We buy grounds equipment by framework tender for municipal golf courses. Members can't staff the daily mowing of their fairways, and want a driverless, battery-powered reel mower that one greenkeeper can look after.

1. Cut a 685 mm swath, at any height from 10 to 35 mm.
2. Follow humps and hollows of 50 mm, and ground that tilts 8 degrees across relative to the wheels. The cutting gear lifts clear of the turf for travel, without a person.
3. Mow at 5.5 km/h or more, for 10 hours on one charge.
4. Run at 48 V. Charge overnight, within 8 hours, from the members' 40 A chargers. A spare battery can be exchanged with the workshop hoist.
5. Climb an 18 degree bank in travel, and stand on it with the power off.
6. Pass a 1.2 m gate, stand under a 1.2 m shelf, and fit a 2.4 m trailer bed in every position of its wheels. Weigh no more than 410 kg, to spare soft turf.
7. Find its way on open ground with mobile coverage, with no buried wires, and know its heading before it moves off.
8. Slow and stop for people. A stop button and contact at front or rear must cut all drives without relying on software; the cutter must stand within 2 seconds.
9. Electronics protected to IP44: it stays out in rain and sprinklers.
10. Tyres, bearings and other wearing standard parts must be on open sale from more than one maker. Cutter and height are set with hand tools.
11. Volume: 300 machines a year. Price aim: 24,000 euros each, with one-off tooling spread over the first year's machines.

Processes and suppliers are left to the bidder.

---

**What the bank and the working day ask**

I allow 365 kg. On 18 degrees, with a rolling resistance of 0.1, the machine needs 3,581 N x (0.309 + 0.095) = 1,447 N. On tyres of 234 mm radius that is 169 N m at each of two driven wheels. Standing there takes 129 N m each. Ten hours from 8 kWh leaves an average of 800 W for everything.

**Where the reel goes**

The reel unit weighs about 65 kg and the battery 72 kg. A unit slung under the belly would push the battery up by some 200 mm, which is wrong on a slope. Ahead of the front axle, the unit leaves the floor between the axles free. The battery, 435 mm behind the axle, then balances the unit, 490 mm ahead of it: 31 against 32 kg m.

Two driven front wheels and a trailing caster steer by wheel speed alone and always stand on three points. Four wheels would need a second caster and a pivot to keep them all on the ground. The price aim rules that out.

**Two drives in a narrow chassis**

The chassis is 478 mm over its side walls, so that wide turf tyres fit inside the gate. Gear case, gearbox, motor, brake and encoder reach 327 mm inward. Two in-line drives would need 654 mm and collide. A spur stage sets each motor 90 mm off its axle, one ahead and one behind, so the motors pass each other on centres 180 mm apart.

The motor gives 4.8 N m at 3,000 rpm. A 12:1 planetary gearbox and 70:20 teeth make 42:1, so the wheel gets 4.8 x 42 x 0.93 = 187 N m at 71 rpm, or 6.3 km/h. At a peak of 280 N m the gearbox passes about 80 N m of its 100. The module 2 teeth are case-hardened 16MnCr5.

The wheel runs on its own 42CrMo4 shaft in two 6206 bearings, so the gearbox carries no wheel load. It does carry the pinion's push, 80 N m / 0.02 m / cos 20° = 4.3 kN at the peak, which must be checked against its output shaft's rating. With half the machine's weight 54 mm outside the outer bearing, the 30 mm shaft sees 97 N m, or 36 MPa; side force on a bank can double that.

Spring-applied brakes of 4.5 N m hold 189 N m at each wheel. Together they slow the machine at 0.45 g. I estimate that the tail lifts at 0.49 g, which is close and has to be tested. Weaker brakes must be sized from that test, downhill too. Standing at the full 410 kg takes 145 N m, and they need enough beyond it to stop the machine on its way down the bank; stops then take longer.

**Sizing the caster for knocks**

I take a third of the weight on the rear wheel, 1.2 kN, and 3 kN in a knock. With 118 mm of trail that puts 354 N m into the stem. Over 80 mm between bearings this is 4.4 kN each, and 231 MPa in the 25 mm stem, so the stem is 42CrMo4. The fork is two bent 8 mm legs welded to a 12 mm bridge.

The beam that holds the swivel is welded under the 4 mm tail deck. Through that sheet alone, with the wheel trailing, 1.2 kN x 227 mm on 1,339 mm³ would give 203 MPa, close to the yield of S235, and a 3 kN knock would bend it. So on each side an 8 mm lug runs from the beam to three screws in the tail cheek. Where they meet the beam, the two lugs are 36 mm deep: 1.2 kN x 158 mm on 3,456 mm³ gives 55 MPa, and a knock 137 MPa.

**Letting the unit float**

A single lifting arm would tip the unit's mounting by 32 degrees at the top. Two pairs of parallel links, 204 mm long, keep it upright over 105 mm of rise and 70 mm of fall. A self-locking 3 kN actuator pulls on a lever of 71 mm at the top and 65 mm at the bottom of its travel, for at least 195 N m; the unit's weight needs 638 N x 0.204 m = 130 N m. The actuator pulls through a slotted link, so with its rod run out the unit rides freely. A 455 N spring on the same levers moves about 250 N of the unit's weight onto the driven wheels.

Ahead of the links a pin lets the unit roll 10.7 degrees each way, and a cross axis lets it pitch 10.2. Two 18 mm bars carry the unit from the roll block. Half its weight on a 291 mm lever gives about 160 MPa at rest, so they are quenched and tempered bar, pressed and pinned in with no weld at the block.

**Cutting cleanly**

Eight blades on a 177 mm reel at 2,200 rpm take a bite every 5.7 mm at 6 km/h, less than the lowest cut. A gear motor sits on the reel shaft's keyed end; a cast-iron counterweight on the opposite side plate offsets part of its weight.

The bedknife pivots low behind the reel. Two click wheels, 196 mm above the pivot, move its edge about 0.02 mm a click. The front roller is set by screws and the rear one by 6 mm shims. This is cheap, but an in-between height tilts the unit slightly.

**Shapes that 300 a year can pay for**

Moulded body covers would need large tools. Flat facets of 1.5 mm DC01 need only a laser, a press brake and a few seam welds, so nose and hood are folded sheet. The chassis is mainly 5 mm plate and box tube, welded. Gear cases, axle housings and side plates are sand-cast A356, with about 1.5 degrees of draft and 2 mm of stock on machined faces. Beyond the castings' patterns, few pieces justify tools: the sensor dome's two shells, the foam bumper, the fluted roller's extrusion die and the blades' press die.

**Seeing, stopping and staying dry**

Two satellite antennas, 584 mm apart on a tubular hoop, give the heading at standstill. A lidar ahead of them slows the machine for people. The stop button, front switch strip and rear edge feed a two-channel relay. It opens the contactor, the controllers' torque-off inputs and the brakes' supply.

A bulkhead parts the electronics from the battery. Split entry plates seal the leads. Mast cables run inside the hoop; the reel motor's cable leaves by an angled plug and hangs in a loop to the floating unit.

**Building it and getting back in**

The chassis is welded and coated first. Wheel drives are built on the bench and bolted in, then tail, caster and lift. The cutting unit is set on its own bench and slides onto the roll pin, held by one bolt. Mast, electronics, battery and covers follow. For a battery change, two rubber latches free the hood, which lifts off two pegs; two knobs and a plug free the battery.

**Check against the brief**

1. Swath: met, as the blades' edges span 685 mm. Their ends are trimmed parallel to the side plates and clear them by 3.5 mm; ends left square to the blade would touch the plates at this length, and at 680 mm the swath would be 5 mm short. Height: met, 7.5 to 44 mm.
2. Humps and hollows: met, 90 mm up and 60 mm down at the worst cut heights. Tilt: met, 10.7 degrees. Travel clearance: missed at the worst. It is 105 mm at the middle at a 20 mm cut, but only about 20 mm at a rear corner if the unit hangs against both stops, and some 5 mm at a 35 mm cut. Springs must centre the hanging unit yet let it follow the ground; their force has to be tested.
3. Speed: met, 6.3 km/h. Ten hours: missed on paper. The 800 W average leaves no reserve, and heavy grass will shorten the day. Rolling alone takes 358 N x 1.53 m/s = 547 W, and the rest won't cover losses, electronics and reel. The battery must grow as a mowing test shows, at 9 kg a kWh, and hood and switchgear must make room for it. 4 kWh more give 1,200 W, but make 401 kg and leave only 9 kg for all the other changes.
4. 48 V: met. Charging: met, 167 Ah / 40 A = 4.2 hours plus the taper, or 6.3 hours with 4 kWh more. Hoist exchange: met, as two handles over the pack's centre of mass take the hooks, and 300 mm up and 70 mm back it passes the dome.
5. Climbing torque: met at 365 kg, 187 against 169 N m. At the full 410 kg it takes 190, which draws on the 280 N m peak, so a long climb has to be tested. If the motors overheat, the ratio must rise: 47:1 gives 210 N m and still 5.6 km/h. Holding: met, 189 against 129; weaker brakes must stay above 145. Grip on wet turf: not shown. With a third of the weight on the caster, climbing takes friction of (0.309 + 0.032) / (0.951 x 2/3) = 0.54, which wet turf may not give. If the tyres slip in the test, they need a coarser tread.
6. Width 1,065 mm and height 1,068 mm: met. Length: met, about 2.15 m with the caster trailing; the longer contact guards have 0.25 m left on the trailer bed, which must be checked. Mass: 365 kg as drawn, but not shown with the changes. The 9 kg left beside 4 kWh more must hold guards, scanners and springs, or the chassis must be lightened.
7. No buried wires: met, as the receiver takes its corrections over the mobile network. Navigation and heading at standstill: to be tested.
8. Stop circuit free of software: met. Reel stop: to be tested; 0.037 kg m² x 230 rad/s / 5 N m gives 1.7 s. Stopping for people: to be tested. Contact: missed in places. Strip and edge have little overtravel and don't reach across the tyres, and the trailing caster stands out behind the rear edge, so the lidar does the real guarding. Both must reach across the tyres, the edge also round the caster's swing, and safety-rated scanners on the relay, facing both ways, must stop the machine first; this adds length and cost.
9. IP44: to be tested. The hood's foam seal is only lightly squeezed, from 5 mm to 3.6, and stops short of the bulkhead's sloping corners. It must be thicker and run on over them.
10. Standard bearings and 18 x 9.50-8 turf tyres: met. Hand setting: met, but the height sliders have short guides, so both knobs must be turned in step.
11. Price: not costed, which must be done before release, with the tooling spread over 300 machines. Folded covers, sand castings, the three-wheel layout and the shimmed rear roller serve it.

One more weak spot: most of each front tyre runs outside the swath, so it presses grass that the next pass has to cut. If the mowing test leaves stripes, the tyres must be narrower.

The model that follows doesn't yet have the springs that centre the hanging unit, the larger battery and its room, the fuller hood seal, the wider contact guards, the scanners, or brakes sized by test, and mustn't be released without them.

design.py (build123d, millimetres) builds the pieces and their assembly, and ends with product, the parts list, where each made piece names the folder of its shop programs. Its other words: bodies: what moves as one, the first standing still; joins: how the copies of a body hold; joints: a tree, each at 0 in the pose drawn; stops: copies that meet at the end of a range; loops: pins that close a linkage; couples: gears, screws, belts and cables; followers: pushed along until they touch; rolls: how it runs on the floor; springs: their two ends; cables: drawn only; order: each copy with the way it comes from, and how far; show: about six seconds of the product at work; along: threaded on before the wire is fixed; pushed: stays until it is moved on; yearly: how many are made in a year; spec: the ratings, loads, sizes and flows of such a product; drives: what moves each axis; tools: tool points with their payload; unit: two parts of one bought reducer or screw. Part 1 of 6:

FILE: design.py
"""Autonomous three-wheeled reel mower: 48 V, two driven wheels, a trailing caster and one floating 685 mm reel.

x runs rearward from the front axle, y to the machine's right, z up from the turf. Of a pair of copies the left one comes first.
"""
import functools
import math

from build123d import *


LEFT, RIGHT = SIDES = (-1, 1)
PITCH = {3: 0.5, 4: 0.7, 5: 0.8, 6: 1, 8: 1.25, 10: 1.5, 12: 1.75, 20: 1.5}
CLEAR = {3: 3.4, 4: 4.5, 5: 5.5, 6: 6.6, 8: 9, 10: 11, 12: 13}
PRESS, SLIP = 0.01, 0.02  # on the shaft's diameter: a bearing seat, a keyed or located seat
CAST_DRAFT, CAST_STOCK = 1.5, 2  # on sand castings: degrees, and what is left on a face that is machined
HOLD = 0.02  # a housing is so much under its bearing's outer ring or its dowel, N7

# Wheels: 18 x 9.50-8 turf tyres
TYRE_R, TYRE_W, TRACK = 234, 241, 824
TREAD_PITCHES, TREAD_ROW, TREAD_DEPTH, TREAD_GROOVE, TREAD_SHIFT, LUG_END, SIPE, SIPE_DEPTH = 68, 37, 6, 4.5, 0.2, 204, 1.2, 2.5
TREAD_FACE = [(TYRE_R - 0.2, TREAD_ROW, 0), (233, 2 * TREAD_ROW + 1, 5), (229, 90, 25), (219, 104, 45), (LUG_END, 115, 70)]  # radius, distance from the middle, and lean
RIM_R, BEAD_R, WELL_R, RIM_W = 116, 102, 77, 218
STUD_CIRCLE, STUD_START, STUD_SEAT, HUB_PILOT = 101.6, 22, 13, 60  # four studs on a 4 inch circle

# Chassis
PLATE, WALL_Y = 5, 234
FRONT_X, BULKHEAD_X, BACK_X = -201, 168, 635
FLOOR_Z, TUB_Z, RAIL_Z, RAIL, RAIL_WALL = 126, 190, 430, 40, 4
FRAME_Z = RAIL_Z + RAIL
FRONT_RAIL_Y, REAR_RAIL_Y, RAIL_END_X, CAP = 219, 232, 850, 3
WALL_SCREWS = [(-184, 213), (-184, 398)]
DECK, DECK_SCREWS, SLEEVE_D = 4, (-120, 135), 16
RAIL_STUDS, RAIL_STUD_Y = (533, 641), 244.5
RIB_Z, RIB_W, RIB_T, BULKHEAD_RIB = 262, 40, 8, 50
CHAMFER_Y, CHAMFER_DROP, TUB_LIP, GUIDE_Y, GUIDE_PLAY = 224, 30, 20, 124, 2
DECK_Z = FRAME_Z + DECK
REEL_PLUG, EDGE_GLAND, CHARGE_SOCKET = (-143, 350), (129, 397), (200, 397)
RELEASE, RELEASE_CRANK, RELEASE_RISE = (-157, 314), 41, 17  # brake hand release on each side wall

# Wheel drive, measured outward from the side wall's outer face
DRIVE_Y = WALL_Y + PLATE
MODULE, GEAR_TEETH, PINION_TEETH, BACKLASH, PLANET_RATIO = 2, 70, 20, 0.1, 12
CENTRES = MODULE * (GEAR_TEETH + PINION_TEETH) / 2
REGISTER, PINION_ROOM, CASE_D, CASE_CIRCLE, CASE_DEPTH, CASE_BACK = 150, 56, 184, 167, 46, 12
CASE_FACE = -PLATE - CASE_DEPTH - CASE_BACK
GEARBOX_BOLTS, GEARBOX_FLANGE, GEARBOX_SINK, GEARBOX_L, MOTOR_BOLTS, MOTOR_L, BRAKE_L = 80, 14, 11, 84, 92, 118, 40
MOTOR_FACE = CASE_FACE - GEARBOX_L
INNER_BEARING, OUTER_BEARING, HOUSING_END, AXLE_FLANGE = -9, 111, 139, 12
HUB_START, HUB_FACE, HUB_END, HUB_NECK, GREASE_R = 127, 171, 175, 45, 66
GEAR_FACE, GEAR_W, PINION_FACE, PINION_W = -37, 25, -38, 27
GEAR_KEY, HUB_KEY, PINION_KEY = (-22.5, 25), (151, 40), (-25, 25)  # middle and length
PINION_END, NUT_PIN = PINION_FACE + PINION_W, HUB_END + 21.5

# Tail and caster
TAIL_Y, TAIL_CHEEK, TAIL_Z, TAIL_SHEET, TAIL_SHIM = 252, 8, 590, 4, 1
TAIL_HALF = TAIL_Y - TAIL_SHIM  # shims of 0.5 to 2 take up what the welded frame is off by
TAIL_FOOT, TAIL_SLOPE, CLIP_AT = (739, 475), 45, (-222, 519)
TAIL_SCREWS = [(775, 451), (775, 491), (946, 529), (946, 569), (1012, 569)]
CASTER_X, REAR_X = 1068, 950
BEAM_W, BEAM_Z = 80, 546
SWIVEL_D, SWIVEL_Z, SWIVEL_L, SWIVEL_SPAN = 56, 516, 106, 80
FORK_Y, FORK, FORK_Z, BRIDGE_Y, BRIDGE, KEEPER = 132, 8, 510, 120, 12, (18, 46)
REAR_AXLE_D, REAR_HUB, REAR_SEAT, BUMPER_BOLT = 19.95, 30, 16, (1046, 232)
REAR_BUMPER_X, REAR_BUMPER_W, REAR_BUMPER_H, REAR_BUMPER_L, REAR_MITRE = 1144, 70, 45, 714, 25

# Covers
SKIN, SEAM_X, STRIP_X, RIDGE_X, HOOD_END_X, HOOD_Z = 1.5, 177, -185, 252, 640, 473
LAMP_AT, LAMP_LEAN, LAMP_L, LAMP_W, LAMP_EARS = (208, 547), 26, 128, 27, 52
SIDE_SCREWS, SIDE_SCREW_Z, STRIP_SCREW, CHIN_SCREW = (-172, 79), 492, (-201, 203), (-220, 120)
STOP_AT = (7, -173)
PEG_D, PEG_H, PEG_TIP, HOOD_PEG_X, HOOD_TAB_Z, HOOD_LIFT = 12, 25, 8, 612, 476, 200  # the hood lifts off two pegs
GRIP_X, GRIP_L, GRIP_W, GRIP_T = 350, 120, 20, 8
LEDGE_W, LEDGE_L, LEDGE_END, LEDGE, FOAM, FOAM_GAP = 10, 444, 38, 3, 5, 3.6
LATCH_X, LATCH_Y, LATCH_Z, LATCH_LEAN, LATCH_REACH, LATCH_FOOT, LATCH_PLATE = 515, 342, 460, 22, 75, 14, 6

# Mast
MAST_X, MAST_Y, HOOP_D, HOOP_WALL, HOOP_R, HOOP_FOOT, HOOP_Z = 197, 314, 33.7, 4, 90, 518, 938.5
SOCKET_D, SOCKET_H, SOCKET_PORT, SOCKET_SCREWS = 56, 118, 26, (66, 98)
CROSSBAR_W, CROSSBAR_H, CROSSBAR_L, CROSSBAR, CROSSBAR_R, CROSSBAR_GAP = 50, 20, 640, 2, 4, 7
SADDLE_L, SADDLE_W = 548, 33  # the slot in which the hoop lies
CROSSBAR_SCREWS, HATCH_SCREWS, MAST_PORT = (108, 205), (50, 110), 26
CROSSBAR_Z = HOOP_Z + HOOP_D / 2 + CROSSBAR_GAP + CROSSBAR
ANTENNA_Y, POST_H, ANTENNA_SOCKET = 292, 34, 49
ANTENNA_STUD, ANTENNA_PITCH = 15.875, 25.4 / 11  # 5/8-11 UNC, the surveyors' antenna thread
LEAD_Y = ANTENNA_Y - ANTENNA_SOCKET
LIDAR_X, LIDAR_HOLES, SENSOR_SHEET = 139, (36, 48), 2
DOME_X, DOME_R, DOME_BASE, DOME_RING, DOME_FEET, DOME_WALL = 183, 102, 47, 9, (96, 92), 3
CROWN_R, CROWN_EDGE_R, CROWN_SINK = 260, 54, 15  # two arcs; the second has its centre so far under the rim
DOME_Z = CROSSBAR_Z + SENSOR_SHEET
DOME_FLOOR, DOME_CHIN, DOME_BROW, WINDOW_AT, WINDOW, BREATHER_AT, DRAFT = 10, -79, 41, (-43, 27), (26, 22), (-15, 90), 0.75
RECESS_X, RECESS_Y, RECESS_Z = (19, 47), -74, 34
RECEIVER_HOLES, RECEIVER_SEAT, RECEIVER_PLUG, COAX_X = (20, 100), 39, 8, 23
CAMERA_X, CAMERA_POSTS, CAMERA_SEAT, CAMERA_FLANGE, BREATHER_D, BREATHER_Z = DOME_CHIN + DOME_WALL + 0.5, [(-69, -24), (-69, -12)], 24, 2, 7, 31
MAST_GLAND, LIDAR_GLAND, DECK_GLAND, MAST_LEADS, DECK_LEADS = 22, 16, 22, [(0, 0, 5), (6, 0, 2.8)], [(3, -4, 6), (-4, 4, 4)]
RING_BORE = 2 * (DOME_R - DOME_WALL) - 6

# Lift
PIVOT_X, LOWER_Z, LINK_GAP, LINK_L, LINK_RISE = -239, 303, 99, 204, 4
LINK_Y, LINK_T, LINK_W, LINK_EYE, BUSH_L, BUSH_COLLAR = 48, 12, 40, 20, 14, 6  # a link has 1 mm of play on each side
CHANNEL_Y, CHANNEL_X, CHANNEL_LEG, CHANNEL_Z, CHANNEL_H = 47, -465, 46, 247, 194
CHEEK_Y, CHEEK = CHANNEL_Y + BUSH_L + BUSH_COLLAR, 10
TIP_X, TIP_Z = PIVOT_X - LINK_L * math.cos(math.radians(LINK_RISE)), LOWER_Z + LINK_L * math.sin(math.radians(LINK_RISE))
TIE_AHEAD, TIE_D, LUG_Y, LUG = 32, 22, 13, 6
TIE_X, TIE_Z = PIVOT_X - TIE_AHEAD * math.cos(math.radians(LINK_RISE)), LOWER_Z + TIE_AHEAD * math.sin(math.radians(LINK_RISE))
ROD_X, ANCHOR_X, ACTUATOR_Z, CLEVIS_D = -255, 143, 377, 12
FLOAT, FLOAT_BAR, FLOAT_END = 66, 25, 92  # the slot's length, the link's section, from the pin to the rod
BALANCE_PINS = [(ANCHOR_X, 436), (ROD_X, 414)]  # the counterbalance spring hangs between them
BALANCE_WIRE, BALANCE_D, BALANCE_COILS, BALANCE_FREE = 4, 25, 65, 309
BALANCE_HOOK = (CLEVIS_D + BALANCE_WIRE) / 2
BALANCE_L = math.dist(*BALANCE_PINS) + 2 * BALANCE_HOOK

# Yoke and front bumper
YOKE_X, YOKE_Z, YOKE_D, YOKE_END, YOKE_SEAT, YOKE_BLOCK = -524, 273, 18, 332.5, 20, 24
YOKE_PIN_Y, YOKE_PIN_D, YOKE_PIN_L = 36, 6, 20
ROLL_BLOCK_L, ROLL_BLOCK_W, ROLL_BLOCK_H, ROLL_PLAY = 54, 96, 30, 0.3
ROLL_STOP_D, ROLL_STOP_R, ROLL_WINDOW, ROLL_STOP_DEPTH = 8, 17.5, 14.5, 16  # two dowels in two wider holes
PITCH_STOP_D, PITCH_STOP_R, PITCH_WINDOW = 13, 24, 21.5  # a screw's head in a wider hole at each end
ARM_Y, ARM, FOOT, SHOULDER_D, SHOULDER_L = 333, 12, 6, 16, 13.2
CARRIER_AT, CARRIER_SLOPE, CARRIER, CARRIER_SCREWS, EDGE_L = (-146, 50), 13, 3, (62, 104), 772
CARRIER_FACE, CARRIER_FLANGE, STRIP_T, STRIP_FOOT, STRIP_LEAD_Y, WING_DRAFT = -10, 16, 4, 5, 300, 2
WING_NOSE, WING_EDGE, WING_STRAIGHT, WING_ROOT = -66, 34, 225, 74  # the trailing edge is straight so far from the middle, and then sweeps back to the arms

# Cutting unit; places on the side plates are measured from the reel's axis
REEL_X, REEL_Z, REEL_D, REEL_W, BLADES, SPIDERS = -490, 108, 177, 685, 8, 5
BLADE_W, BLADE_T, BLADE_LEAD, REEL_TURN, REEL_STOCK = 25, 5, 1460, 10, 0.3  # the blades stand proud by the stock until the reel is ground
BLADE_RAKE, BLADE_LAND, BLADE_RELIEF = 12, 1.2, 30
BLADE_SPAN, BLADE_LEAN = REEL_W + 2 * BLADE_T, math.degrees(math.atan(math.pi * REEL_D / BLADE_LEAD))
SPIDER_PITCH, SPIDER_D, SPIDER, REEL_SHAFT_D, SLOT_PLAY, SLOT_LAG = 159, 150, 4, 32, 0.2, 5
SIDE_Y, SIDE_WEB, SIDE_T, SIDE_TOP, SIDE_LOW = 346, 12, 20, 114, -38
HOUSING_Y, HOUSING_H, HOUSING_SPIGOT, HOUSING_CIRCLE, REEL_BEARING_Y = SIDE_Y + SIDE_WEB, 24, 62, 73, 356
EARS, FOOT_SCREWS, FOOT_SCREW_Y = [(-36, 60), (36, -43)], (-46, -8), 356
MOTOR_OFFSET, REEL_KEY_Y, WAVE = (18, 25), 387, 2.4
WEIGHT_T, WEIGHT_EDGE, WEIGHT_BOSS, WEIGHT_EAR = 55, 5, 54, 10
FRONT_ROLLER_X, FRONT_ROLLER_D, REAR_ROLLER_X, REAR_ROLLER_D, ROLLER_L, ROLLER_SEAT = -614, 70, -343, 62, 674, 318
DISCS, DISC_PITCH, FLUTES = 25, 24.3, 24
SLIDER_Y, SLIDER_T, SLIDER_W, CLAMP_Z, KNOB_Z = 351, 15, 20, 98, 176
SIDE_SEATS = [(-95, 70, SIDE_TOP), (-155, -116, KNOB_Z - REEL_Z)]  # from, to and height
CUT_LOW, CUT_HIGH = 7, 44
HANGER_Z, HANGER_H, HANGER_W, HANGER_T, HANGER_SCREWS = 62, 52, 42, 25, (-20, -4)
SHIM, SHIMS, SHIMS_UNDER = 6, 6, 2  # those that aren't under the hanger are kept on top of it
ROD_AT, CROSS_AT, CROSS_SCREWS, BED_PIVOT = (-100, 8), (38, 100), (28, 48), (93, -73)
KNIFE_EDGE, KNIFE_TOP, ATTITUDE = 10, -88, 4  # knife and bedbar rise to the rear by this angle, and are measured from the cutting edge
KNIFE_W, KNIFE, KNIFE_LIP, KNIFE_SOLE, KNIFE_WEDGE, KNIFE_SCREW_U, KNIFE_SCREWS = 78, 4.7, 3, 4, 75, 64, 10
CUT_HEIGHT = REEL_Z + KNIFE_TOP
SLIDER_TOP, (SLOT_LOW, SLOT_HIGH) = 107, (CLAMP_Z - FRONT_ROLLER_D / 2 + height - CUT_HEIGHT for height in (CUT_LOW, CUT_HIGH))
BEDBAR_FRONT, BEDBAR_W, BEDBAR_H, BEDBAR_LAND, BEDBAR_SLANT, BEDBAR_L = 40, 60, 29, 5, 24, 691
BED_BUSH_D, BED_PILOT, BED_PILOT_L, DOWEL_D, DOWEL_L, DOWEL_OUT = 18, 13, 5, 6, 16, 5
ADJUSTER_Y, ADJUSTER_V, ADJUSTER_PITCH, CLICKS, CLICK_R, THRUST = 310, 123, 0.75, 18, 12, 1
ADJUSTER_U, ADJUSTER_BLOCK, ADJUSTER_BORE, BEDBAR_ARM_U = CROSS_AT[0] - 20, 40, 10.5, 96
NUT_U, NUT_D, BACK_OFF = 106, 12, 3  # the barrel nut, and how far the screw can draw it in
ADJUSTER_NECK, ADJUSTER_TIP, ADJUSTER_GROOVE = ADJUSTER_U - NUT_U + NUT_D / 2 + BACK_OFF, -106, 20
SPRING_WIRE, SPRING_D, SPRING_COILS, SPRING_FREE = 2.2, 16, 9, 56
SPRING_L = BEDBAR_ARM_U - ADJUSTER_U - ADJUSTER_BLOCK
SHIELD_SCREWS = [85 * k for k in (-2.5, -1.5, -0.5, 0.5, 1.5, 2.5)]

# Electrics
BATTERY_X, BATTERY_L, BATTERY_W, BATTERY_H, PLUG_AT = 435, 380, 400, 290, (-70, -80)
BATTERY_Z, BATTERY_PADS, BATTERY_KEY = TUB_Z + PLATE + 3, (300, 320), (-30, -REAR_RAIL_Y)
CONTROLLER_X, CONTROLLER_YS, CONTROLLER_HOLES = -70, (-140, 0, 140), (124, 74)
COMPUTER_AT, COMPUTER_HOLES, CONVERTER_AT, CONVERTER_HOLES = (78, 140), (124, 74), (90, -150), (90, 50)
BOARD_AT, BOARD_L, BOARD_W, BOARD_HOLES, BOARD_LIFT = (82, -8), 90, 110, (80, 100), 8
BOARD_PLUGS = {name: (x, y) for x, names, first, step in (
    (-32, ("left lamp", "left drive", "reel drive", "right drive", "right lamp"), -38, 19),
    (22, ("supply", "battery", "safety relay", "fan", "actuator", "computer"), -38, 15)) for name, y in zip(names, range(first, BOARD_W, step))}
RELAY_AT, RELAY_H = (-15, -219), 44
RELAY_PLUGS = dict(zip(("right drive", "left drive", "front edge", "reel drive", "bus", "board", "rear edge", "contactor", "stop button"), ((x, y) for x in (-24, 0, 24) for y in (-20, 0, 20))))
ACTUATOR_PORT, MOTOR_PORT_X, PORT, BULKHEAD_PORT = (148, 58), -168, (44, 76), (-195, 522)
MOTOR_LEADS, RIGHT_LEADS = [(-4, -18, 10), (0, 18, 5), (10, 18, 4)], [(-13, 0, 4), (8, -2, 8)]  # place in a cable entry plate, and diameter
BULKHEAD_LEADS = [(-4, -11, 4), (-4, 7, 5), (-4, 22, 5)]
MAST_LEAD_Y, MAST_LEAD_Z, MAST_LEAD_HOLE = 220, 485, 16
VENT_Y, VENT_Z, VENT_D, VENT_HOLES = 152, 606, 56, 50
PANEL_Z, FUSE_Y, ISOLATOR_Y, CONTACTOR_Y, PANEL_HOLES, BUS_Z = 592, -205, -85, 85, 64, 572


# ---------------------------------------------------------------- ways of drawing and placing

def outline(corners):
    """A face through corners (x, y), each rounded by a third number if it has one."""
    with BuildSketch() as sketch:
        Polygon(*[c[:2] for c in corners], align=None)
        for x, y, radius in (c for c in corners if len(c) == 3):
            fillet(sketch.vertices().sort_by_distance((x, y, 0))[0], radius)
    return sketch.sketch


def section(corners):
    """The half section of a round piece about z, through corners (diameter, z), each chamfered by a third number if it has one."""
    points, spots = [], [Vector(c[0] / 2, 0, c[1]) for c in corners]
    for k, (corner, spot) in enumerate(zip(corners, spots)):
        near = (spots[k - 1], spots[(k + 1) % len(spots)])
        points += [spot + (other - spot).normalized() * corner[2] for other in near] if len(corner) == 3 else [spot]
    return Face(Wire.make_polygon(points))


def ring(outside, bore, z0, z1):
    return section([(bore, z0), (outside, z0), (outside, z1), (bore, z1)])


def bent(corners, thickness, radius):
    """The section of a sheet whose middle runs through corners, bent at that inside radius."""
    with BuildSketch() as sketch:
        with BuildLine():
            FilletPolyline(*corners, radius=radius + thickness / 2)
        trace(line_width=thickness)
    return sketch.sketch


def box_section(width, height, wall, radius):
    with BuildSketch() as sketch:
        RectangleRounded(width, height, radius)
        RectangleRounded(width - 2 * wall, height - 2 * wall, max(radius - wall, 0.01), mode=Mode.SUBTRACT) if radius > wall else Rectangle(width - 2 * wall, height - 2 * wall, mode=Mode.SUBTRACT)
    return sketch.sketch


def teeth(count):
    """An involute spur gear of 20 degrees, with a tooth on +x."""
    pitch = MODULE * count / 2
    base, tip, root = pitch * math.cos(math.radians(20)), pitch + MODULE, pitch - 1.25 * MODULE
    involute = lambda r: math.tan(a := math.acos(min(base / r, 1))) - a
    half = lambda r: (math.pi * MODULE / 2 - BACKLASH) / (2 * pitch) + involute(pitch) - involute(r)
    polar = lambda r, a: Vector(r * math.cos(a), r * math.sin(a))
    start, step, edges = max(base, root), 2 * math.pi / count, []
    for a in (k * step for k in range(count)):
        rise, fall = ([polar(r, a + way * half(r)) for r in (start, (start + tip) / 2, tip)[::-way]] for way in (-1, 1))
        edges += [Edge.make_three_point_arc(*rise), Edge.make_three_point_arc(rise[-1], polar(tip, a), fall[0]), Edge.make_three_point_arc(*fall)]
        gap = [polar(root, a + half(root)), polar(root, a + step / 2), polar(root, a + step - half(root))]
        edges.append(Edge.make_three_point_arc(*gap))
        if base > root:
            edges += [Edge.make_line(fall[-1], gap[0]), Edge.make_line(gap[-1], polar(start, a + step - half(start)))]
    return Face(Wire(edges))


class Tapped(BasePartObject):
    """A blind tapped hole down from z = 0: the thread, three pitches more of the tap drill, and its point."""

    def __init__(self, size, depth):
        core, end = size - PITCH[size], -depth - 3 * PITCH[size]
        hole = section([(0, 0), (size, 0), (size, -depth), (core, -depth), (core, end), (0, end - 0.3 * core)])
        super().__init__(Solid.revolve(hole, 360, Axis.Z), mode=Mode.SUBTRACT)


class Drilled(BasePartObject):
    """A hole down from z = 0 that ends in the drill's point."""

    def __init__(self, size, depth):
        super().__init__(Solid.revolve(section([(0, 0), (size, 0), (size, -depth), (0, -depth - 0.3 * size)]), 360, Axis.Z), mode=Mode.SUBTRACT)


class Block(BasePartObject):
    """A box between two values on each axis, its upright edges rounded by radius."""

    def __init__(self, xs, ys, zs, radius=0, mode=Mode.ADD):
        box = Solid.make_box(*(abs(b - a) for a, b in (xs, ys, zs)), Plane((min(xs), min(ys), min(zs))))
        super().__init__(box.fillet(radius, box.edges().filter_by(Axis.Z)) if radius else box, mode=mode)


class Barrel(BasePartObject):
    """A cylinder about z between two heights."""

    def __init__(self, diameter, z0, z1, mode=Mode.ADD):
        super().__init__(Solid.make_cylinder(diameter / 2, abs(z1 - z0), Plane((0, 0, min(z0, z1)))), mode=mode)


def facet(a, b, c):
    """The plane through three corners, its normal away from the middle of the body."""
    normal = (Vector(b) - Vector(a)).cross(Vector(c) - Vector(a))
    return Plane(a, z_dir=normal if normal.dot(Vector(a) - Vector(100, 0, 500)) > 0 else -normal)


def on(plane, x=None, y=None, z=None):
    """The point of a plane that has the two given coordinates."""
    known = Vector(x or 0, y or 0, z or 0)
    along = Vector(x is None, y is None, z is None)
    return known + along * (plane.z_dir.dot(plane.origin - known) / plane.z_dir.dot(along))


def meet(a, b, c):
    """The corner that three planes share."""
    terms = [q.z_dir.cross(r.z_dir) * p.z_dir.dot(p.origin) for p, q, r in ((a, b, c), (b, c, a), (c, a, b))]
    return (terms[0] + terms[1] + terms[2]) / a.z_dir.dot(b.z_dir.cross(c.z_dir))


def flipped(corners):
    return [Vector(c.X, -c.Y, c.Z) for c in map(Vector, corners)]


def other_hand(plane):
    return Plane(mirrored(LEFT, plane.origin), z_dir=mirrored(LEFT, plane.z_dir))


def whole(half):
    """A facet that spans the middle, from its corners on the right."""
    return [*map(Vector, half), *flipped(half[::-1])]


def folded(facets, bends, thickness, radius, seams=(), beside=None, gap=0.4):
    """A hollow body of sheet from the corners of its outer facets. Pairs in bends are joined by a bend; pairs in seams meet corner to corner,
    and beside gives the planes of a neighbouring piece that seams may name."""
    flats = {name: [Vector(c) for c in corners] for name, corners in facets.items()}
    centre = {name: sum(corners, Vector()) / len(corners) for name, corners in flats.items()}
    middle, normal, folds = sum(centre.values(), Vector()) / len(centre), {}, []
    for name, corners in flats.items():
        n = sum(((p - centre[name]).cross(q - centre[name]) for p, q in zip(corners, corners[1:] + corners[:1])), Vector()).normalized()
        normal[name] = n if n.dot(centre[name] - middle) > 0 else -n
    for name, plane in (beside or {}).items():
        centre[name], normal[name] = plane.origin, plane.z_dir
    for a, b in (*bends, *seams):
        axis, angle = normal[a].cross(normal[b]).normalized(), normal[a].get_angle(normal[b])
        corner = meet(Plane(centre[a], z_dir=normal[a]), Plane(centre[b], z_dir=normal[b]), Plane((0, 0, 0), z_dir=axis))
        slope = math.tan(math.radians(angle / 2))
        setback = (radius + thickness) * slope if (a, b) in bends else thickness * slope + gap / 2
        lines = []
        for name, inward in ((a, normal[a].cross(axis)), (b, axis.cross(normal[b])))[:1 + (b in flats)]:
            depth, kept = [(c - corner).dot(inward) - setback for c in flats[name]], []
            for p, q, u, v in zip(flats[name], flats[name][1:] + flats[name][:1], depth, depth[1:] + depth[:1]):
                kept += [p] * (u >= 0) + ([p + (q - p) * (u / (u - v))] if u * v < 0 else [])
            flats[name] = kept
            lines.append((name, corner + inward * setback, inward))
        if (a, b) in bends:
            folds.append((axis, angle, lines))
    solids = [Solid.extrude(Face(Wire.make_polygon(corners)), -normal[name] * thickness) for name, corners in flats.items()]
    for axis, angle, lines in folds:
        spans = [[c.dot(axis) for c in flats[name] if abs((c - start).dot(inward)) < 1e-5] for name, start, inward in lines]
        (name, start, _), low, high = lines[0], max(map(min, spans)), min(map(max, spans))
        p, q, down = start + axis * low, start + axis * high, -normal[name]
        cut = Face(Wire.make_polygon([p, q, q + down * thickness, p + down * thickness]))
        solids.append(Solid.revolve(cut, angle, Axis(p + down * (radius + thickness), axis)))
    return solids[0].fuse(*solids[1:], tol=1e-4)


def flank(side, x, y, z):
    """On one side of the machine, with z pointing outward and y up."""
    return Pos(x, side * y, z) * Rot(0, 0, 180 * (side == RIGHT)) * Rot(90, 0, 0)


def standing(side, y, thickness, x=0, z=0):
    """A plate drawn in side view, standing outward of y on one side."""
    return Pos(x, side * (y + thickness / 2) + thickness / 2, z) * Rot(90, 0, 0)


def across(x, y=0, z=0):
    """A piece drawn in rear view: its x is the machine's y, its y is up and its z points rearward."""
    return Plane((x, y, z), x_dir=(0, 1, 0), z_dir=(1, 0, 0)).location


def ahead(x, y=0, z=0):
    """With z pointing forward and y up."""
    return across(x, y, z) * Rot(0, 180, 0)


OVER = Rot(180, 0, 0)


def grid(length, width):
    return [Pos(i * length / 2, j * width / 2) for i in SIDES for j in SIDES]


def circle(diameter, count, start=0):
    return [Rot(0, 0, start + k * 360 / count) * Pos(diameter / 2, 0) for k in range(count)]


def mirrored(side, point):
    return Vector(point.X, side * point.Y, point.Z)


def upon(side, plane, point):
    """On a facet of the right side or on its mirror image: z points out of it, x runs level."""
    normal = mirrored(side, plane.z_dir)
    return Plane(mirrored(side, point), x_dir=Vector(0, 0, 1).cross(normal), z_dir=normal).location


def copies(piece, places):
    return [place * piece for place in places]


# The facets of the body, on its right side
SILL = Plane.XY.offset(DECK_Z)
NOSE = facet((-240, 0, DECK_Z), (-240, 142, DECK_Z), (-267, 0, 626))
WING = facet((-240, 142, DECK_Z), (-196, 278, DECK_Z), (-245, 225, 626))
FLANK = facet((-196, 278, DECK_Z), (126, 320, DECK_Z), (-245, 225, 626))
ROOF = facet((-245, 0, 628), (RIDGE_X, 0, 685), (RIDGE_X, 208, 685))
PEAK, WAIST, SHOULDER, STERN = on(ROOF, RIDGE_X, 208), Vector(445, 332, HOOD_Z), Vector(312, 284, 636), Vector(HOOD_END_X, 233, 655)
TOE = Vector(264, 316, HOOD_Z)
HAUNCH, SKIRT = facet(SHOULDER, WAIST, STERN), facet(TOE, WAIST, SHOULDER)
BULKHEAD_TOP = on(ROOF, BULKHEAD_X, 0).Z - (SKIN + FOAM_GAP) / ROOF.z_dir.Z
KNIFE_SEAT = Pos(KNIFE_EDGE, 0, KNIFE_TOP) * Rot(0, -ATTITUDE, 0)


def on_knife(x, z):
    """A point that is measured from the cutting edge, along the knife and square to it, as measured from the reel's axis."""
    spot = (KNIFE_SEAT * Pos(x, 0, z)).position
    return spot.X, spot.Z


LAMPS = [upon(s, WING, on(WING, None, *LAMP_AT)) * Rot(0, 0, -s * LAMP_LEAN) for s in SIDES]
COVER_SCREWS = [upon(s, FLANK, on(FLANK, x, None, SIDE_SCREW_Z)) for s in SIDES for x in SIDE_SCREWS]
STRIP_SCREWS = [upon(s, ROOF, on(ROOF, *STRIP_SCREW)) for s in SIDES]
STOP_BUTTON = upon(RIGHT, ROOF, on(ROOF, *STOP_AT))
KEEPERS = [upon(s, HAUNCH, on(HAUNCH, LATCH_X - 1.6, None, 514)) for s in SIDES]
DRIVES = [flank(s, 0, DRIVE_Y, TYRE_R) for s in SIDES]
PINIONS = [drive * Pos(CENTRES, 0) for drive in DRIVES]
MESH = Rot(0, 0, 180 / PINION_TEETH)
REEL = flank(LEFT, REEL_X, 0, REEL_Z) * Rot(0, 0, REEL_TURN)
SPIDER_PLACES = [(k - (SPIDERS - 1) / 2) * SPIDER_PITCH for k in range(SPIDERS)]
KNIFE_PLACES = [(k - (KNIFE_SCREWS - 1) / 2) * 70 for k in range(KNIFE_SCREWS)]
CARRIER_PLACE = Pos(YOKE_X + CARRIER_AT[0], 0, YOKE_Z + CARRIER_AT[1]) * Rot(0, CARRIER_SLOPE, 0)
DECK_FIXINGS = [Pos(x, y) * hole for (x, y), holes in (*(((CONTROLLER_X, y), CONTROLLER_HOLES) for y in CONTROLLER_YS), (COMPUTER_AT, COMPUTER_HOLES), (CONVERTER_AT, CONVERTER_HOLES), (RELAY_AT, CONVERTER_HOLES))
                 for hole in grid(*holes)]
PANEL_FIXINGS = [(y, PANEL_Z + k * PANEL_HOLES / 2) for y in (FUSE_Y, ISOLATOR_Y, CONTACTOR_Y) for k in SIDES]
BUS_FIXINGS = [(k * 52, BUS_Z + 32) for k in SIDES]
VENT_FIXINGS = [(s * VENT_Y + hole.position.X, VENT_Z + hole.position.Y) for s in SIDES for hole in grid(VENT_HOLES, VENT_HOLES)]
CASE_FIXINGS = circle(CASE_CIRCLE, 6, 60)[:2]


# ---------------------------------------------------------------- chassis

def make_side_wall():
    with BuildPart() as wall:
        with BuildSketch():
            add(outline([(FRONT_X + 4, FLOOR_Z), (BULKHEAD_X + PLATE, FLOOR_Z, 20), (260, TUB_Z, 20), (BACK_X, TUB_Z), (BACK_X, RAIL_Z), (FRONT_X + 4, RAIL_Z)]))
        extrude(amount=PLATE)
        with Locations((0, TYRE_R)):
            Hole(REGISTER / 2 + 0.5)
            with Locations(*circle(CASE_CIRCLE, 6, 30)):
                Hole(CLEAR[8] / 2)
            with Locations(*CASE_FIXINGS):
                Hole(CLEAR[6] / 2)
        with Locations(*WALL_SCREWS):
            Hole(CLEAR[5] / 2)
        with Locations(RELEASE):
            Hole(12 / 2)
    return wall.part


def make_front_wall():
    face, leg = -PLATE / 2, WALL_Y - PLATE / 2
    with BuildPart() as wall:
        with BuildSketch(Plane.XZ.offset(-FRAME_Z)):
            add(bent([(-leg, -36), (-leg, face), (leg, face), (leg, -36)], PLATE, PLATE))
        extrude(amount=FRAME_Z - FLOOR_Z - PLATE)
        for side in SIDES:  # notches for the rails
            Block((side * (FRONT_RAIL_Y - RAIL / 2 - 1), side * 250), (RAIL_Z, FRAME_Z), (-40, 0), mode=Mode.SUBTRACT)
        Block((-CHEEK_Y + 5, CHEEK_Y - 5), (200, 434), (-PLATE, 0), 6, Mode.SUBTRACT)
        for (y, z), size in ((REEL_PLUG, 20), (EDGE_GLAND, 12), (CHARGE_SOCKET, 28.5), ((-50, 453), 9), ((50, 453), 9)):
            with Locations((-y, z)):
                Barrel(size, -PLATE, 0, Mode.SUBTRACT)
        with Locations(*[Pos(0, z, FRONT_X - x) * Rot(0, 90, 0) for x, z in WALL_SCREWS]):
            Hole(5 / 2)
    return wall.part


def make_front_rib():
    """Behind the front wall, it carries the lift's thrust to the sides."""
    half = WALL_Y - 2 * PLATE - 1
    with BuildPart() as rib:
        Block((0, RIB_W), (-half, half), (0, RIB_T))
    return rib.part


def make_floor():
    with BuildPart() as floor:
        Block((FRONT_X, BULKHEAD_X), (-WALL_Y, WALL_Y), (0, PLATE), 3)
        with Locations(*grid(240, 300)):  # drains
            Hole(14 / 2)
    return floor.part


def make_bulkhead():
    """Parts the drives and electronics from the battery. Power bus, cable entry plate, grommets, fan and filter close its openings."""
    half = [(WALL_Y, FLOOR_Z), (WALL_Y, RAIL_Z), (TAIL_Y, RAIL_Z), (TAIL_Y, BULKHEAD_TOP - CHAMFER_DROP, 5), (CHAMFER_Y, BULKHEAD_TOP, 5)]
    with BuildPart() as plate:
        with BuildSketch():
            add(outline([*half, *[(-c[0], *c[1:]) for c in half[::-1]]]))
            with Locations((0, BUS_Z - 8)):
                RectangleRounded(84, 52, 10, mode=Mode.SUBTRACT)
            with Locations(BULKHEAD_PORT):
                RectangleRounded(*PORT[::-1], 12, mode=Mode.SUBTRACT)
            with Locations(*[(side * VENT_Y, VENT_Z) for side in SIDES]):
                Circle(VENT_D / 2, mode=Mode.SUBTRACT)
        extrude(amount=PLATE)
        with Locations(*[(side * MAST_LEAD_Y, MAST_LEAD_Z) for side in SIDES]):
            Hole(MAST_LEAD_HOLE / 2)
        with Locations(*PANEL_FIXINGS, *BUS_FIXINGS):
            Hole(5 / 2)
        with Locations(*VENT_FIXINGS):
            Hole(4 / 2)
    return plate.part


def make_bulkhead_rib():
    """Behind the actuator's lugs, it carries their pull to the side walls."""
    with BuildPart() as rib:
        Block((0, BULKHEAD_RIB), (-WALL_Y, WALL_Y), (-RIB_T / 2, RIB_T / 2))
    return rib.part


def make_battery_guide():
    """Leads the battery in, and keeps it off the switchgear on its way up and down."""
    wall, edge = BULKHEAD_X + PLATE, BATTERY_X - BATTERY_L / 2 - GUIDE_PLAY
    foot, top = ACTUATOR_Z + RIB_T / 2, BULKHEAD_TOP - 10
    with BuildPart() as guide:
        extrude(outline([(wall, foot), (edge - 10, foot, 4), (edge, foot + 20, 20), (edge, top - 30, 20), (edge - 20, top, 10), (wall, top),
                         (wall, top - 18), (edge - 20, top - 18, 20), (edge - 20, foot + 25, 20), (wall, foot + 25)]), PLATE)
    return guide.part


def make_locating_peg():
    """Two place the hood. The third enters the battery's flange, and keeps a pack that is the wrong way round from seating."""
    with BuildPart() as peg:
        revolve(section([(0, 0), (PEG_D, 0), (PEG_D, PEG_H - PEG_TIP), (PEG_D - 6, PEG_H), (0, PEG_H)]), Axis.Z)
    return peg.part


def make_battery_tub():
    end, top = BACK_X - PLATE / 2, FRAME_Z + TUB_LIP - TUB_Z
    between, lead = REAR_RAIL_Y - RAIL / 2 - 1, RAIL_Z + RAIL / 2 - TUB_Z
    with BuildPart() as tub:
        with BuildSketch(Plane.XZ):
            add(bent([(BULKHEAD_X + PLATE, PLATE / 2), (end, PLATE / 2), (end, top)], PLATE, PLATE))
        extrude(amount=WALL_Y, both=True)
        for side in SIDES:  # its back rises between the rails, to end behind the hood's edge
            Block((end - PLATE, BACK_X), (side * between, side * WALL_Y), (RAIL_Z - TUB_Z, top), mode=Mode.SUBTRACT)
        Block((end - PLATE, BACK_X), (-between, 8 - between), (lead - 3, lead + 3), mode=Mode.SUBTRACT)  # for the rear safety edge's lead
        with Locations(*[(200, side * 150) for side in SIDES]):  # drains
            Hole(14 / 2)
    return tub.part


def make_front_rail():
    start = FRONT_X + CAP
    with BuildPart() as rail:
        extrude(Plane.YZ * box_section(RAIL, RAIL, RAIL_WALL, RAIL_WALL), BULKHEAD_X - start)
        with Locations(*[(x - start, 0) for x in DECK_SCREWS]):
            Hole(SLEEVE_D / 2 + 0.1)
    return rail.part


def make_rear_rail():
    start = BULKHEAD_X + PLATE
    with BuildPart() as rail:
        extrude(Plane.YZ * box_section(RAIL, RAIL, RAIL_WALL, RAIL_WALL), RAIL_END_X - start)
        with Locations(Pos(BATTERY_X - start, 0), Pos(TAIL_SCREWS[0][0] - start, 0, TAIL_SCREWS[0][1] - RAIL_Z - RAIL / 2) * Rot(90, 0, 0)):
            Hole(SLEEVE_D / 2 + 0.1)
    return rail.part


def make_rail_sleeve():
    """Welded through a rail and dressed flush, it gives a screw its thread."""
    with BuildPart() as sleeve:
        Barrel(SLEEVE_D, -RAIL, 0)
        Tapped(8, 16)
    return sleeve.part


def make_rail_cap():
    with BuildPart() as cap:
        Block((-RAIL / 2, RAIL / 2), (-RAIL / 2, RAIL / 2), (0, CAP), RAIL_WALL)
    return cap.part


def make_outrigger():
    """Carries a mast socket, which stands at its origin."""
    near, far, half, low = TAIL_Y - MAST_Y, 34, 84, -28
    with BuildPart() as bracket:
        add(folded({
            "top": [(-half, near, 0), (half, near, 0), (half, far, 0), (-half, far, 0)],
            "outer": [(-half + 10, far, 0), (half - 10, far, 0), (half - 10, far, low), (-half + 10, far, low)],
            **{end: [(x, near, 0), (x, far - 10, 0), (x, far - 10, low), (x, near, low)] for end, x in (("front", -half), ("rear", half))},
        }, [("top", "outer"), ("top", "front"), ("top", "rear")], DECK, DECK))
        Hole(9 / 2)  # drains the socket
    return bracket.part


def make_mast_socket():
    with BuildPart() as socket:
        seat = HOOP_FOOT - FRAME_Z
        revolve(section([(28, 0), (SOCKET_D, 0), (SOCKET_D, SOCKET_H, 2), (34.2, SOCKET_H, 1), (34.2, seat), (28, seat)]), Axis.Z)
        with Locations(Pos(0, 0, SOCKET_PORT) * Rot(0, 90, 0)):  # cable port
            Barrel(18, 0, SOCKET_D, Mode.SUBTRACT)
        with Locations(*[Pos(0, 0, z) * Rot(0, 90, 0) for z in SOCKET_SCREWS]):
            Barrel(8, 0, SOCKET_D, Mode.SUBTRACT)
    return socket.part


def make_mast_panel():
    """Closes the covers' notch round a mast leg."""
    half, high = 64, 158
    with BuildPart() as panel:
        add(folded({
            "web": [(-half, 0, 0), (half, 0, 0), (half, 0, high + 10), (-half, 0, high + 10)],
            **{end: [(x, 0, 0), (x, 55, 0), (x, 12, high), (x, 0, high)] for end, x in (("front", -half), ("rear", half))},
        }, [("web", "front"), ("web", "rear")], 2, 2))
        for z, size in ((SOCKET_PORT, 18), *((z, 11) for z in SOCKET_SCREWS)):  # cable and key ways
            with Locations(Pos(0, 0, z) * Rot(90, 0, 0)):
                Hole(size / 2)
    return panel.part


def make_latch_bracket():
    with BuildPart() as bracket:
        extrude(outline([(-17, TAIL_Y - LATCH_Y), (17, TAIL_Y - LATCH_Y), (17, 16, 3), (-17, 16, 3)]), -LATCH_PLATE)
        with Locations((0, -24), (0, -38)):
            Hole(CLEAR[5] / 2)
    return bracket.part


def make_deck():
    corner, rear = meet(WING, FLANK, SILL), on(FLANK, 126, None, DECK_Z)
    crease = meet(NOSE, WING, SILL)
    half = [(crease.X, crease.Y), (corner.X, corner.Y, 2), (rear.X, rear.Y, 2), (rear.X, TAIL_Y - 2, 2), (BULKHEAD_X - 1, TAIL_Y - 2, 2)]
    with BuildPart() as deck:
        with BuildSketch():
            add(outline([*half, *[(c[0], -c[1], *c[2:]) for c in half[::-1]]]))
            with Locations(*[(MOTOR_PORT_X, y) for y in CONTROLLER_YS]):  # cable ways
                RectangleRounded(*PORT, 12, mode=Mode.SUBTRACT)
            with Locations(ACTUATOR_PORT):
                Circle(DECK_GLAND / 2, mode=Mode.SUBTRACT)
        extrude(amount=DECK)
        with Locations(*[(x, side * FRONT_RAIL_Y) for x in DECK_SCREWS for side in SIDES]):
            Hole(CLEAR[8] / 2)
        with Locations(*[(CHIN_SCREW[0], side * CHIN_SCREW[1]) for side in SIDES]):
            Hole(CLEAR[5] / 2)
        with Locations(*DECK_FIXINGS):
            Hole(4 / 2)
        with Locations(*[Pos(*BOARD_AT) * hole for hole in grid(*BOARD_HOLES)]):
            Hole(3 / 2)
    return deck.part


def make_cover_tab():
    """Stands on the deck behind a cover screw, which is its origin."""
    lean = math.asin(FLANK.z_dir.Z)
    drop = (SIDE_SCREW_Z - DECK_Z - SKIN * math.sin(lean)) / math.cos(lean)
    foot = lambda depth: (-drop + depth * math.tan(lean), -SKIN - depth)
    with BuildPart() as tab:
        add(folded({
            "face": [(-12, 9, -SKIN), (12, 9, -SKIN), (12, *foot(0)), (-12, *foot(0))],
            "foot": [(-12, *foot(0)), (12, *foot(0)), (12, *foot(28)), (-12, *foot(28))],
        }, [("face", "foot")], PLATE, PLATE))
        Barrel(5, -SKIN - PLATE, 0, Mode.SUBTRACT)
    return tab.part


# ---------------------------------------------------------------- covers

def make_nose_panel():
    low, high = [meet(NOSE, WING, SILL), meet(WING, FLANK, SILL)], [meet(NOSE, WING, ROOF), meet(WING, FLANK, ROOF)]
    wing, chin = [*low, *high[::-1]], on(SILL, CHIN_SCREW[0] + 12, CHIN_SCREW[1] + 14)
    with BuildPart() as panel:
        add(folded({
            "face": whole([low[0], high[0]]),
            "right": wing, "left": flipped(wing),
            "strip": whole([*high, meet(ROOF, FLANK, Plane.YZ.offset(STRIP_X - 0.5))]),
            "chin": whole([Vector(low[0].X, chin.Y, DECK_Z), chin]),
        }, [("face", "right"), ("face", "left"), ("face", "strip"), ("face", "chin")], SKIN, SKIN,
            [(a, b) for hand in ("right", "left") for a, b in ((hand, "strip"), (hand, "deck"), (hand, hand + " flank"), ("strip", hand + " flank"))],
            {"deck": -SILL, "right flank": FLANK, "left flank": other_hand(FLANK)}))
        with Locations(*LAMPS):
            Block((-LAMP_W / 2, LAMP_W / 2), (-LAMP_L / 2, LAMP_L / 2), (-3, 1), 3, Mode.SUBTRACT)
            with Locations((-LAMP_EARS / 2, 0), (LAMP_EARS / 2, 0)):
                Barrel(CLEAR[5], -3, 1, Mode.SUBTRACT)
        with Locations(*STRIP_SCREWS):
            Barrel(CLEAR[5], -3, 1, Mode.SUBTRACT)
        with Locations(*[(CHIN_SCREW[0], side * CHIN_SCREW[1], DECK_Z) for side in SIDES]):
            Barrel(6.4, -1, 3, Mode.SUBTRACT)
    return panel.part


def make_nose_cover():
    start, tip = meet(ROOF, FLANK, Plane.YZ.offset(STRIP_X)), meet(ROOF, FLANK, Plane.YZ.offset(-110))
    top, knee = on(ROOF, SEAM_X - 1, 232), on(FLANK, 154, None, 644)
    bevel = [tip, top, on(facet(tip, top, knee), SEAM_X - 1, 262), knee]
    side = [meet(WING, FLANK, SILL), meet(WING, FLANK, ROOF), tip, knee, on(FLANK, 126, None, DECK_Z)]
    with BuildPart() as cover:
        add(folded({
            "roof": whole([start, tip, top]),
            "right bevel": bevel, "left bevel": flipped(bevel),
            "right": side, "left": flipped(side),
        }, [pair for hand in ("right", "left") for pair in (("roof", hand + " bevel"), (hand + " bevel", hand))], SKIN, SKIN,
            [(a, b) for hand in ("right", "left") for a, b in (("roof", hand), (hand, "deck"), (hand, hand + " wing"))],
            {"deck": -SILL, "right wing": WING, "left wing": other_hand(WING)}))
        with Locations(*COVER_SCREWS):
            Barrel(CLEAR[5], -3, 1, Mode.SUBTRACT)
        with Locations(STOP_BUTTON):
            Barrel(22.5, -3, 1, Mode.SUBTRACT)  # the 22 mm panel hole of IEC 60947-5-1
    return cover.part


def make_cover_strip():
    """Welded under the cover's front edge, it takes the nose panel's screws, and a bead of sealant under the seam."""
    with BuildPart() as strip:
        Block((-STRIP_SCREW[1] - 21, STRIP_SCREW[1] + 21), (-10, 34), (-PLATE, 0), 3)
        with Locations(*[(side * STRIP_SCREW[1], 0) for side in SIDES]):
            Hole(5 / 2)
    return strip.part

def make_hood():
    """Its corner seams, like those of the nose, are welded shut and dressed."""
    bevel = facet(PEAK, STERN, SHOULDER)
    front = meet(ROOF, bevel, Plane.YZ.offset(SEAM_X + 2))
    heel = meet(HAUNCH, Plane.YZ.offset(HOOD_END_X), Plane.XY.offset(HOOD_Z))
    notch = meet(bevel, SKIRT, Plane.YZ.offset(TOE.X))
    half = {
        "bevel": [front, PEAK, STERN, SHOULDER, notch, on(bevel, TOE.X - 24, 262), on(bevel, front.X, 262)],
        "haunch": [SHOULDER, STERN, heel, WAIST],
        "waist": [SHOULDER, WAIST, TOE, notch],
    }
    hands = ("right ", "left ")
    with BuildPart() as hood:
        add(folded({
            "roof": whole([PEAK, STERN]), "front": whole([front, PEAK]), "back": whole([STERN, heel]),
            **{"right " + name: corners for name, corners in half.items()}, **{"left " + name: flipped(corners) for name, corners in half.items()},
        }, [("roof", "front"), ("roof", "back"), *[pair for h in hands for pair in (("roof", h + "bevel"), (h + "bevel", h + "haunch"), (h + "haunch", h + "waist"))]], SKIN, SKIN,
            [pair for h in hands for pair in (("front", h + "bevel"), (h + "bevel", h + "waist"), (h + "haunch", "back"))]))
        with Locations(*[keeper * Pos(dx, -10) for keeper in KEEPERS for dx in (-8, 8)]):
            Barrel(CLEAR[4], -3, 1, Mode.SUBTRACT)
    return hood.part


def make_hood_tab():
    """Welded inside the hood's back, it drops over a peg, which is its origin."""
    with BuildPart() as tab:
        extrude(outline([(-16, -15, 8), (HOOD_END_X - SKIN - HOOD_PEG_X, -15), (HOOD_END_X - SKIN - HOOD_PEG_X, 15), (-16, 15, 8)]), PLATE)
        Hole(PEG_D / 2 + 0.4)
    return tab.part


def make_hood_grip():
    """Welded inside the hood's lower edge on each side, where the fingers take it."""
    with BuildPart() as grip:
        Block((-GRIP_L / 2, GRIP_L / 2), (0, GRIP_W), (-SKIN - GRIP_T, -SKIN), 4)
    return grip.part


def ledge(length):
    """Under the seam between cover and hood: the middle one carries the seal, and the sloping ends lead rain out past the switchgear."""
    with BuildPart() as strip:
        Block((-length / 2, length / 2), (0, LEDGE_W), (-LEDGE, 0))
    return strip.part


def make_seam_ledge():
    return ledge(LEDGE_L)


def make_ledge_end():
    return ledge(LEDGE_END)


# ---------------------------------------------------------------- wheel drive

def make_axle_housing():
    seat, spigot = 62 - HOLD, REGISTER - 0.16
    with BuildPart() as housing:
        revolve(section([
            (seat, INNER_BEARING, 0.5), (spigot, INNER_BEARING, 1), (spigot, 0), (CASE_D, 0, 0.5), (CASE_D, AXLE_FLANGE, 1), (114, AXLE_FLANGE), (114, AXLE_FLANGE + 3), (85, 34),
            (80, HOUSING_END), (seat, HOUSING_END, 0.5), (seat, OUTER_BEARING), (56, OUTER_BEARING), (56, INNER_BEARING + 16), (seat, INNER_BEARING + 16)]), Axis.Z)
        with Locations(*circle(CASE_CIRCLE, 6, 30)):
            Hole(CLEAR[8] / 2)
        with Locations(*CASE_FIXINGS):  # the heads of the gear case's own screws clock it
            Hole(11 / 2)
        with Locations((0, GREASE_R)):
            Hole(6 / 2)
    return housing.part


def gear_case_casting(stock):
    """The gear case's outside as it is cast, with so much on both its joint faces."""
    pad, high = GEARBOX_BOLTS + 20, CASE_DEPTH + CASE_BACK + 2 * stock
    joint_face = Plane((0, 0, stock - PLATE), x_dir=(1, 0, 0), z_dir=(0, 0, -1))
    with BuildPart() as casting:
        with BuildSketch(joint_face):
            Circle(CASE_D / 2)
        extrude(amount=high, taper=CAST_DRAFT)
        with BuildSketch(joint_face), Locations((CENTRES, 0)):
            RectangleRounded(pad, pad, 10)
        extrude(amount=high, taper=CAST_DRAFT)
        fillet([edge for edge in casting.edges(Select.NEW) if edge.length > high - 1 and edge.bounding_box().size.Z > 1], 12)
    return casting.part


def make_gear_case():
    """The chamber is packed with grease, and topped up through a nipple in the axle housing; its three joint faces take liquid gasket."""
    with BuildPart() as case:
        add(gear_case_casting(0))
        with BuildSketch(Plane.XY.offset(-PLATE)):
            Circle(REGISTER / 2)
            with Locations((CENTRES, 0)):
                Circle(PINION_ROOM / 2)
        extrude(amount=-CASE_DEPTH, mode=Mode.SUBTRACT)
        with Locations((CENTRES, 0)):
            Hole(50 / 2)
        with Locations(*[Pos(0, 0, -PLATE) * bolt for bolt in circle(CASE_CIRCLE, 6, 30)]):
            Tapped(8, 21)
        with Locations(*[Pos(0, 0, -PLATE) * bolt for bolt in CASE_FIXINGS]):
            Tapped(6, 13)
        with Locations(*[Pos(CENTRES, 0, -PLATE) * bolt for bolt in grid(GEARBOX_BOLTS, GEARBOX_BOLTS)[2:]]):  # the gearbox is screwed on from the open side
            CounterBoreHole(CLEAR[6] / 2, 11 / 2, GEARBOX_SINK)
        with Locations(*[Pos(CENTRES, 0, CASE_FACE) * bolt for bolt in grid(GEARBOX_BOLTS, GEARBOX_BOLTS)[:2]]):
            Barrel(CLEAR[6], 0, CASE_BACK, Mode.SUBTRACT)
    return case.part


def keyway(diameter, width, depth, middle, length):
    """The seat of a DIN 6885 key on the +x side of a shaft about z."""
    with BuildPart() as seat:
        with BuildSketch(Plane.YZ.offset(diameter / 2 - depth)):
            with Locations((0, middle)):
                SlotOverall(length, width, rotation=90)
        extrude(amount=depth + 1)
    return seat.part


def make_wheel_shaft():
    tail, seat, slide, end = GEAR_FACE + 0.5, 30 + PRESS, 30 - SLIP, HUB_END + 28
    with BuildPart() as shaft:
        revolve(section([
            (0, tail), (slide, tail, 0.5), (slide, INNER_BEARING), (seat, INNER_BEARING), (seat, INNER_BEARING + 16), (36, INNER_BEARING + 16, 0.5), (36, OUTER_BEARING, 0.5), (seat, OUTER_BEARING),
            (seat, HUB_START), (slide, HUB_START), (slide, HUB_END - 3, 1), (17.5, HUB_END - 3), (17.5, HUB_END + 1), (20, HUB_END + 1, 1), (20, end, 1.5), (0, end)]), Axis.Z)
        with Locations(Pos(0, 0, tail) * OVER):
            Tapped(10, 22)
        for key in (GEAR_KEY, HUB_KEY):
            with Locations(*circle(0, 2)):
                add(keyway(30, 8, 4, *key), mode=Mode.SUBTRACT)
        with Locations(Pos(0, 0, NUT_PIN) * Rot(0, 90, 0)):
            Hole(4 / 2)
    return shaft.part


def make_wheel_gear():
    with BuildPart() as gear:
        extrude(Plane.XY.offset(GEAR_FACE) * teeth(GEAR_TEETH), GEAR_W, dir=(0, 0, 1))
        revolve(section([(0, GEAR_FACE + GEAR_W), (46, GEAR_FACE + GEAR_W), (46, INNER_BEARING - 0.6), (40, INNER_BEARING - 0.6), (40, INNER_BEARING), (0, INNER_BEARING)]), Axis.Z)
        revolve(section([(0, GEAR_FACE), (30, GEAR_FACE), (30, INNER_BEARING), (0, INNER_BEARING)]), Axis.Z, mode=Mode.SUBTRACT)
        Block((-18.3, 18.3), (-4, 4), (GEAR_FACE, INNER_BEARING), mode=Mode.SUBTRACT)
    return gear.part


def make_pinion():
    with BuildPart() as pinion:
        extrude(Plane.XY.offset(PINION_FACE) * teeth(PINION_TEETH), PINION_W, dir=(0, 0, 1))
        Hole(18 / 2)
        Block((0, 11.8), (-3, 3), (PINION_FACE, PINION_END), mode=Mode.SUBTRACT)
    return pinion.part


def make_wheel_hub():
    """Its nut draws it onto a light press fit. Two keys bear 86 MPa at the drive's rated torque and at the brake's."""
    bore = 30 - SLIP - HOLD
    with BuildPart() as hub:
        revolve(section([
            (bore, HUB_START, 0.5), (40, HUB_START), (HUB_NECK, HUB_START + 2.5), (HUB_NECK, HOUSING_END + 2), (60, HUB_FACE - 20), (60, HUB_FACE - 12), (130, HUB_FACE - 12, 1), (130, HUB_FACE, 1),
            (HUB_PILOT - 0.2, HUB_FACE), (HUB_PILOT - 0.2, HUB_END, 1), (bore, HUB_END, 0.5)]), Axis.Z)
        Block((-18.3, 18.3), (-4, 4), (HUB_START, HUB_END), mode=Mode.SUBTRACT)
        with Locations(*circle(STUD_CIRCLE, 4, STUD_START)):
            Hole(STUD_SEAT / 2)
    return hub.part


def make_end_washer():
    with BuildPart() as washer:
        revolve(section([(CLEAR[10], 0), (42, 0, 0.5), (42, 4, 0.5), (31, 4), (31, 5), (CLEAR[10], 5)]), Axis.Z)
    return washer.part


# ---------------------------------------------------------------- tail and caster

def make_tail_cheek():
    with BuildPart() as cheek:
        with BuildSketch():
            add(outline([(734, 476, 20), (734, 434, 15), (858, 434, 25), (992, BEAM_Z, 20), (1090, BEAM_Z, 3), (1090, TAIL_Z + 1, 3), (850, TAIL_Z + 1, 45)]))
            add(outline([(798, 478, 4), (864, 478, 30), (930, 547, 4), (868, 547, 30)]), mode=Mode.SUBTRACT)
        extrude(amount=TAIL_CHEEK)
        with Locations(*TAIL_SCREWS):
            Hole(CLEAR[8] / 2)
    return cheek.part


def tail_slope(z, under):
    """The point at height z that lies so far under the outer face of the tail deck's slope."""
    return TAIL_FOOT[0] + (z - TAIL_FOOT[1]) / math.tan(math.radians(TAIL_SLOPE)) + under / math.sin(math.radians(TAIL_SLOPE)), z
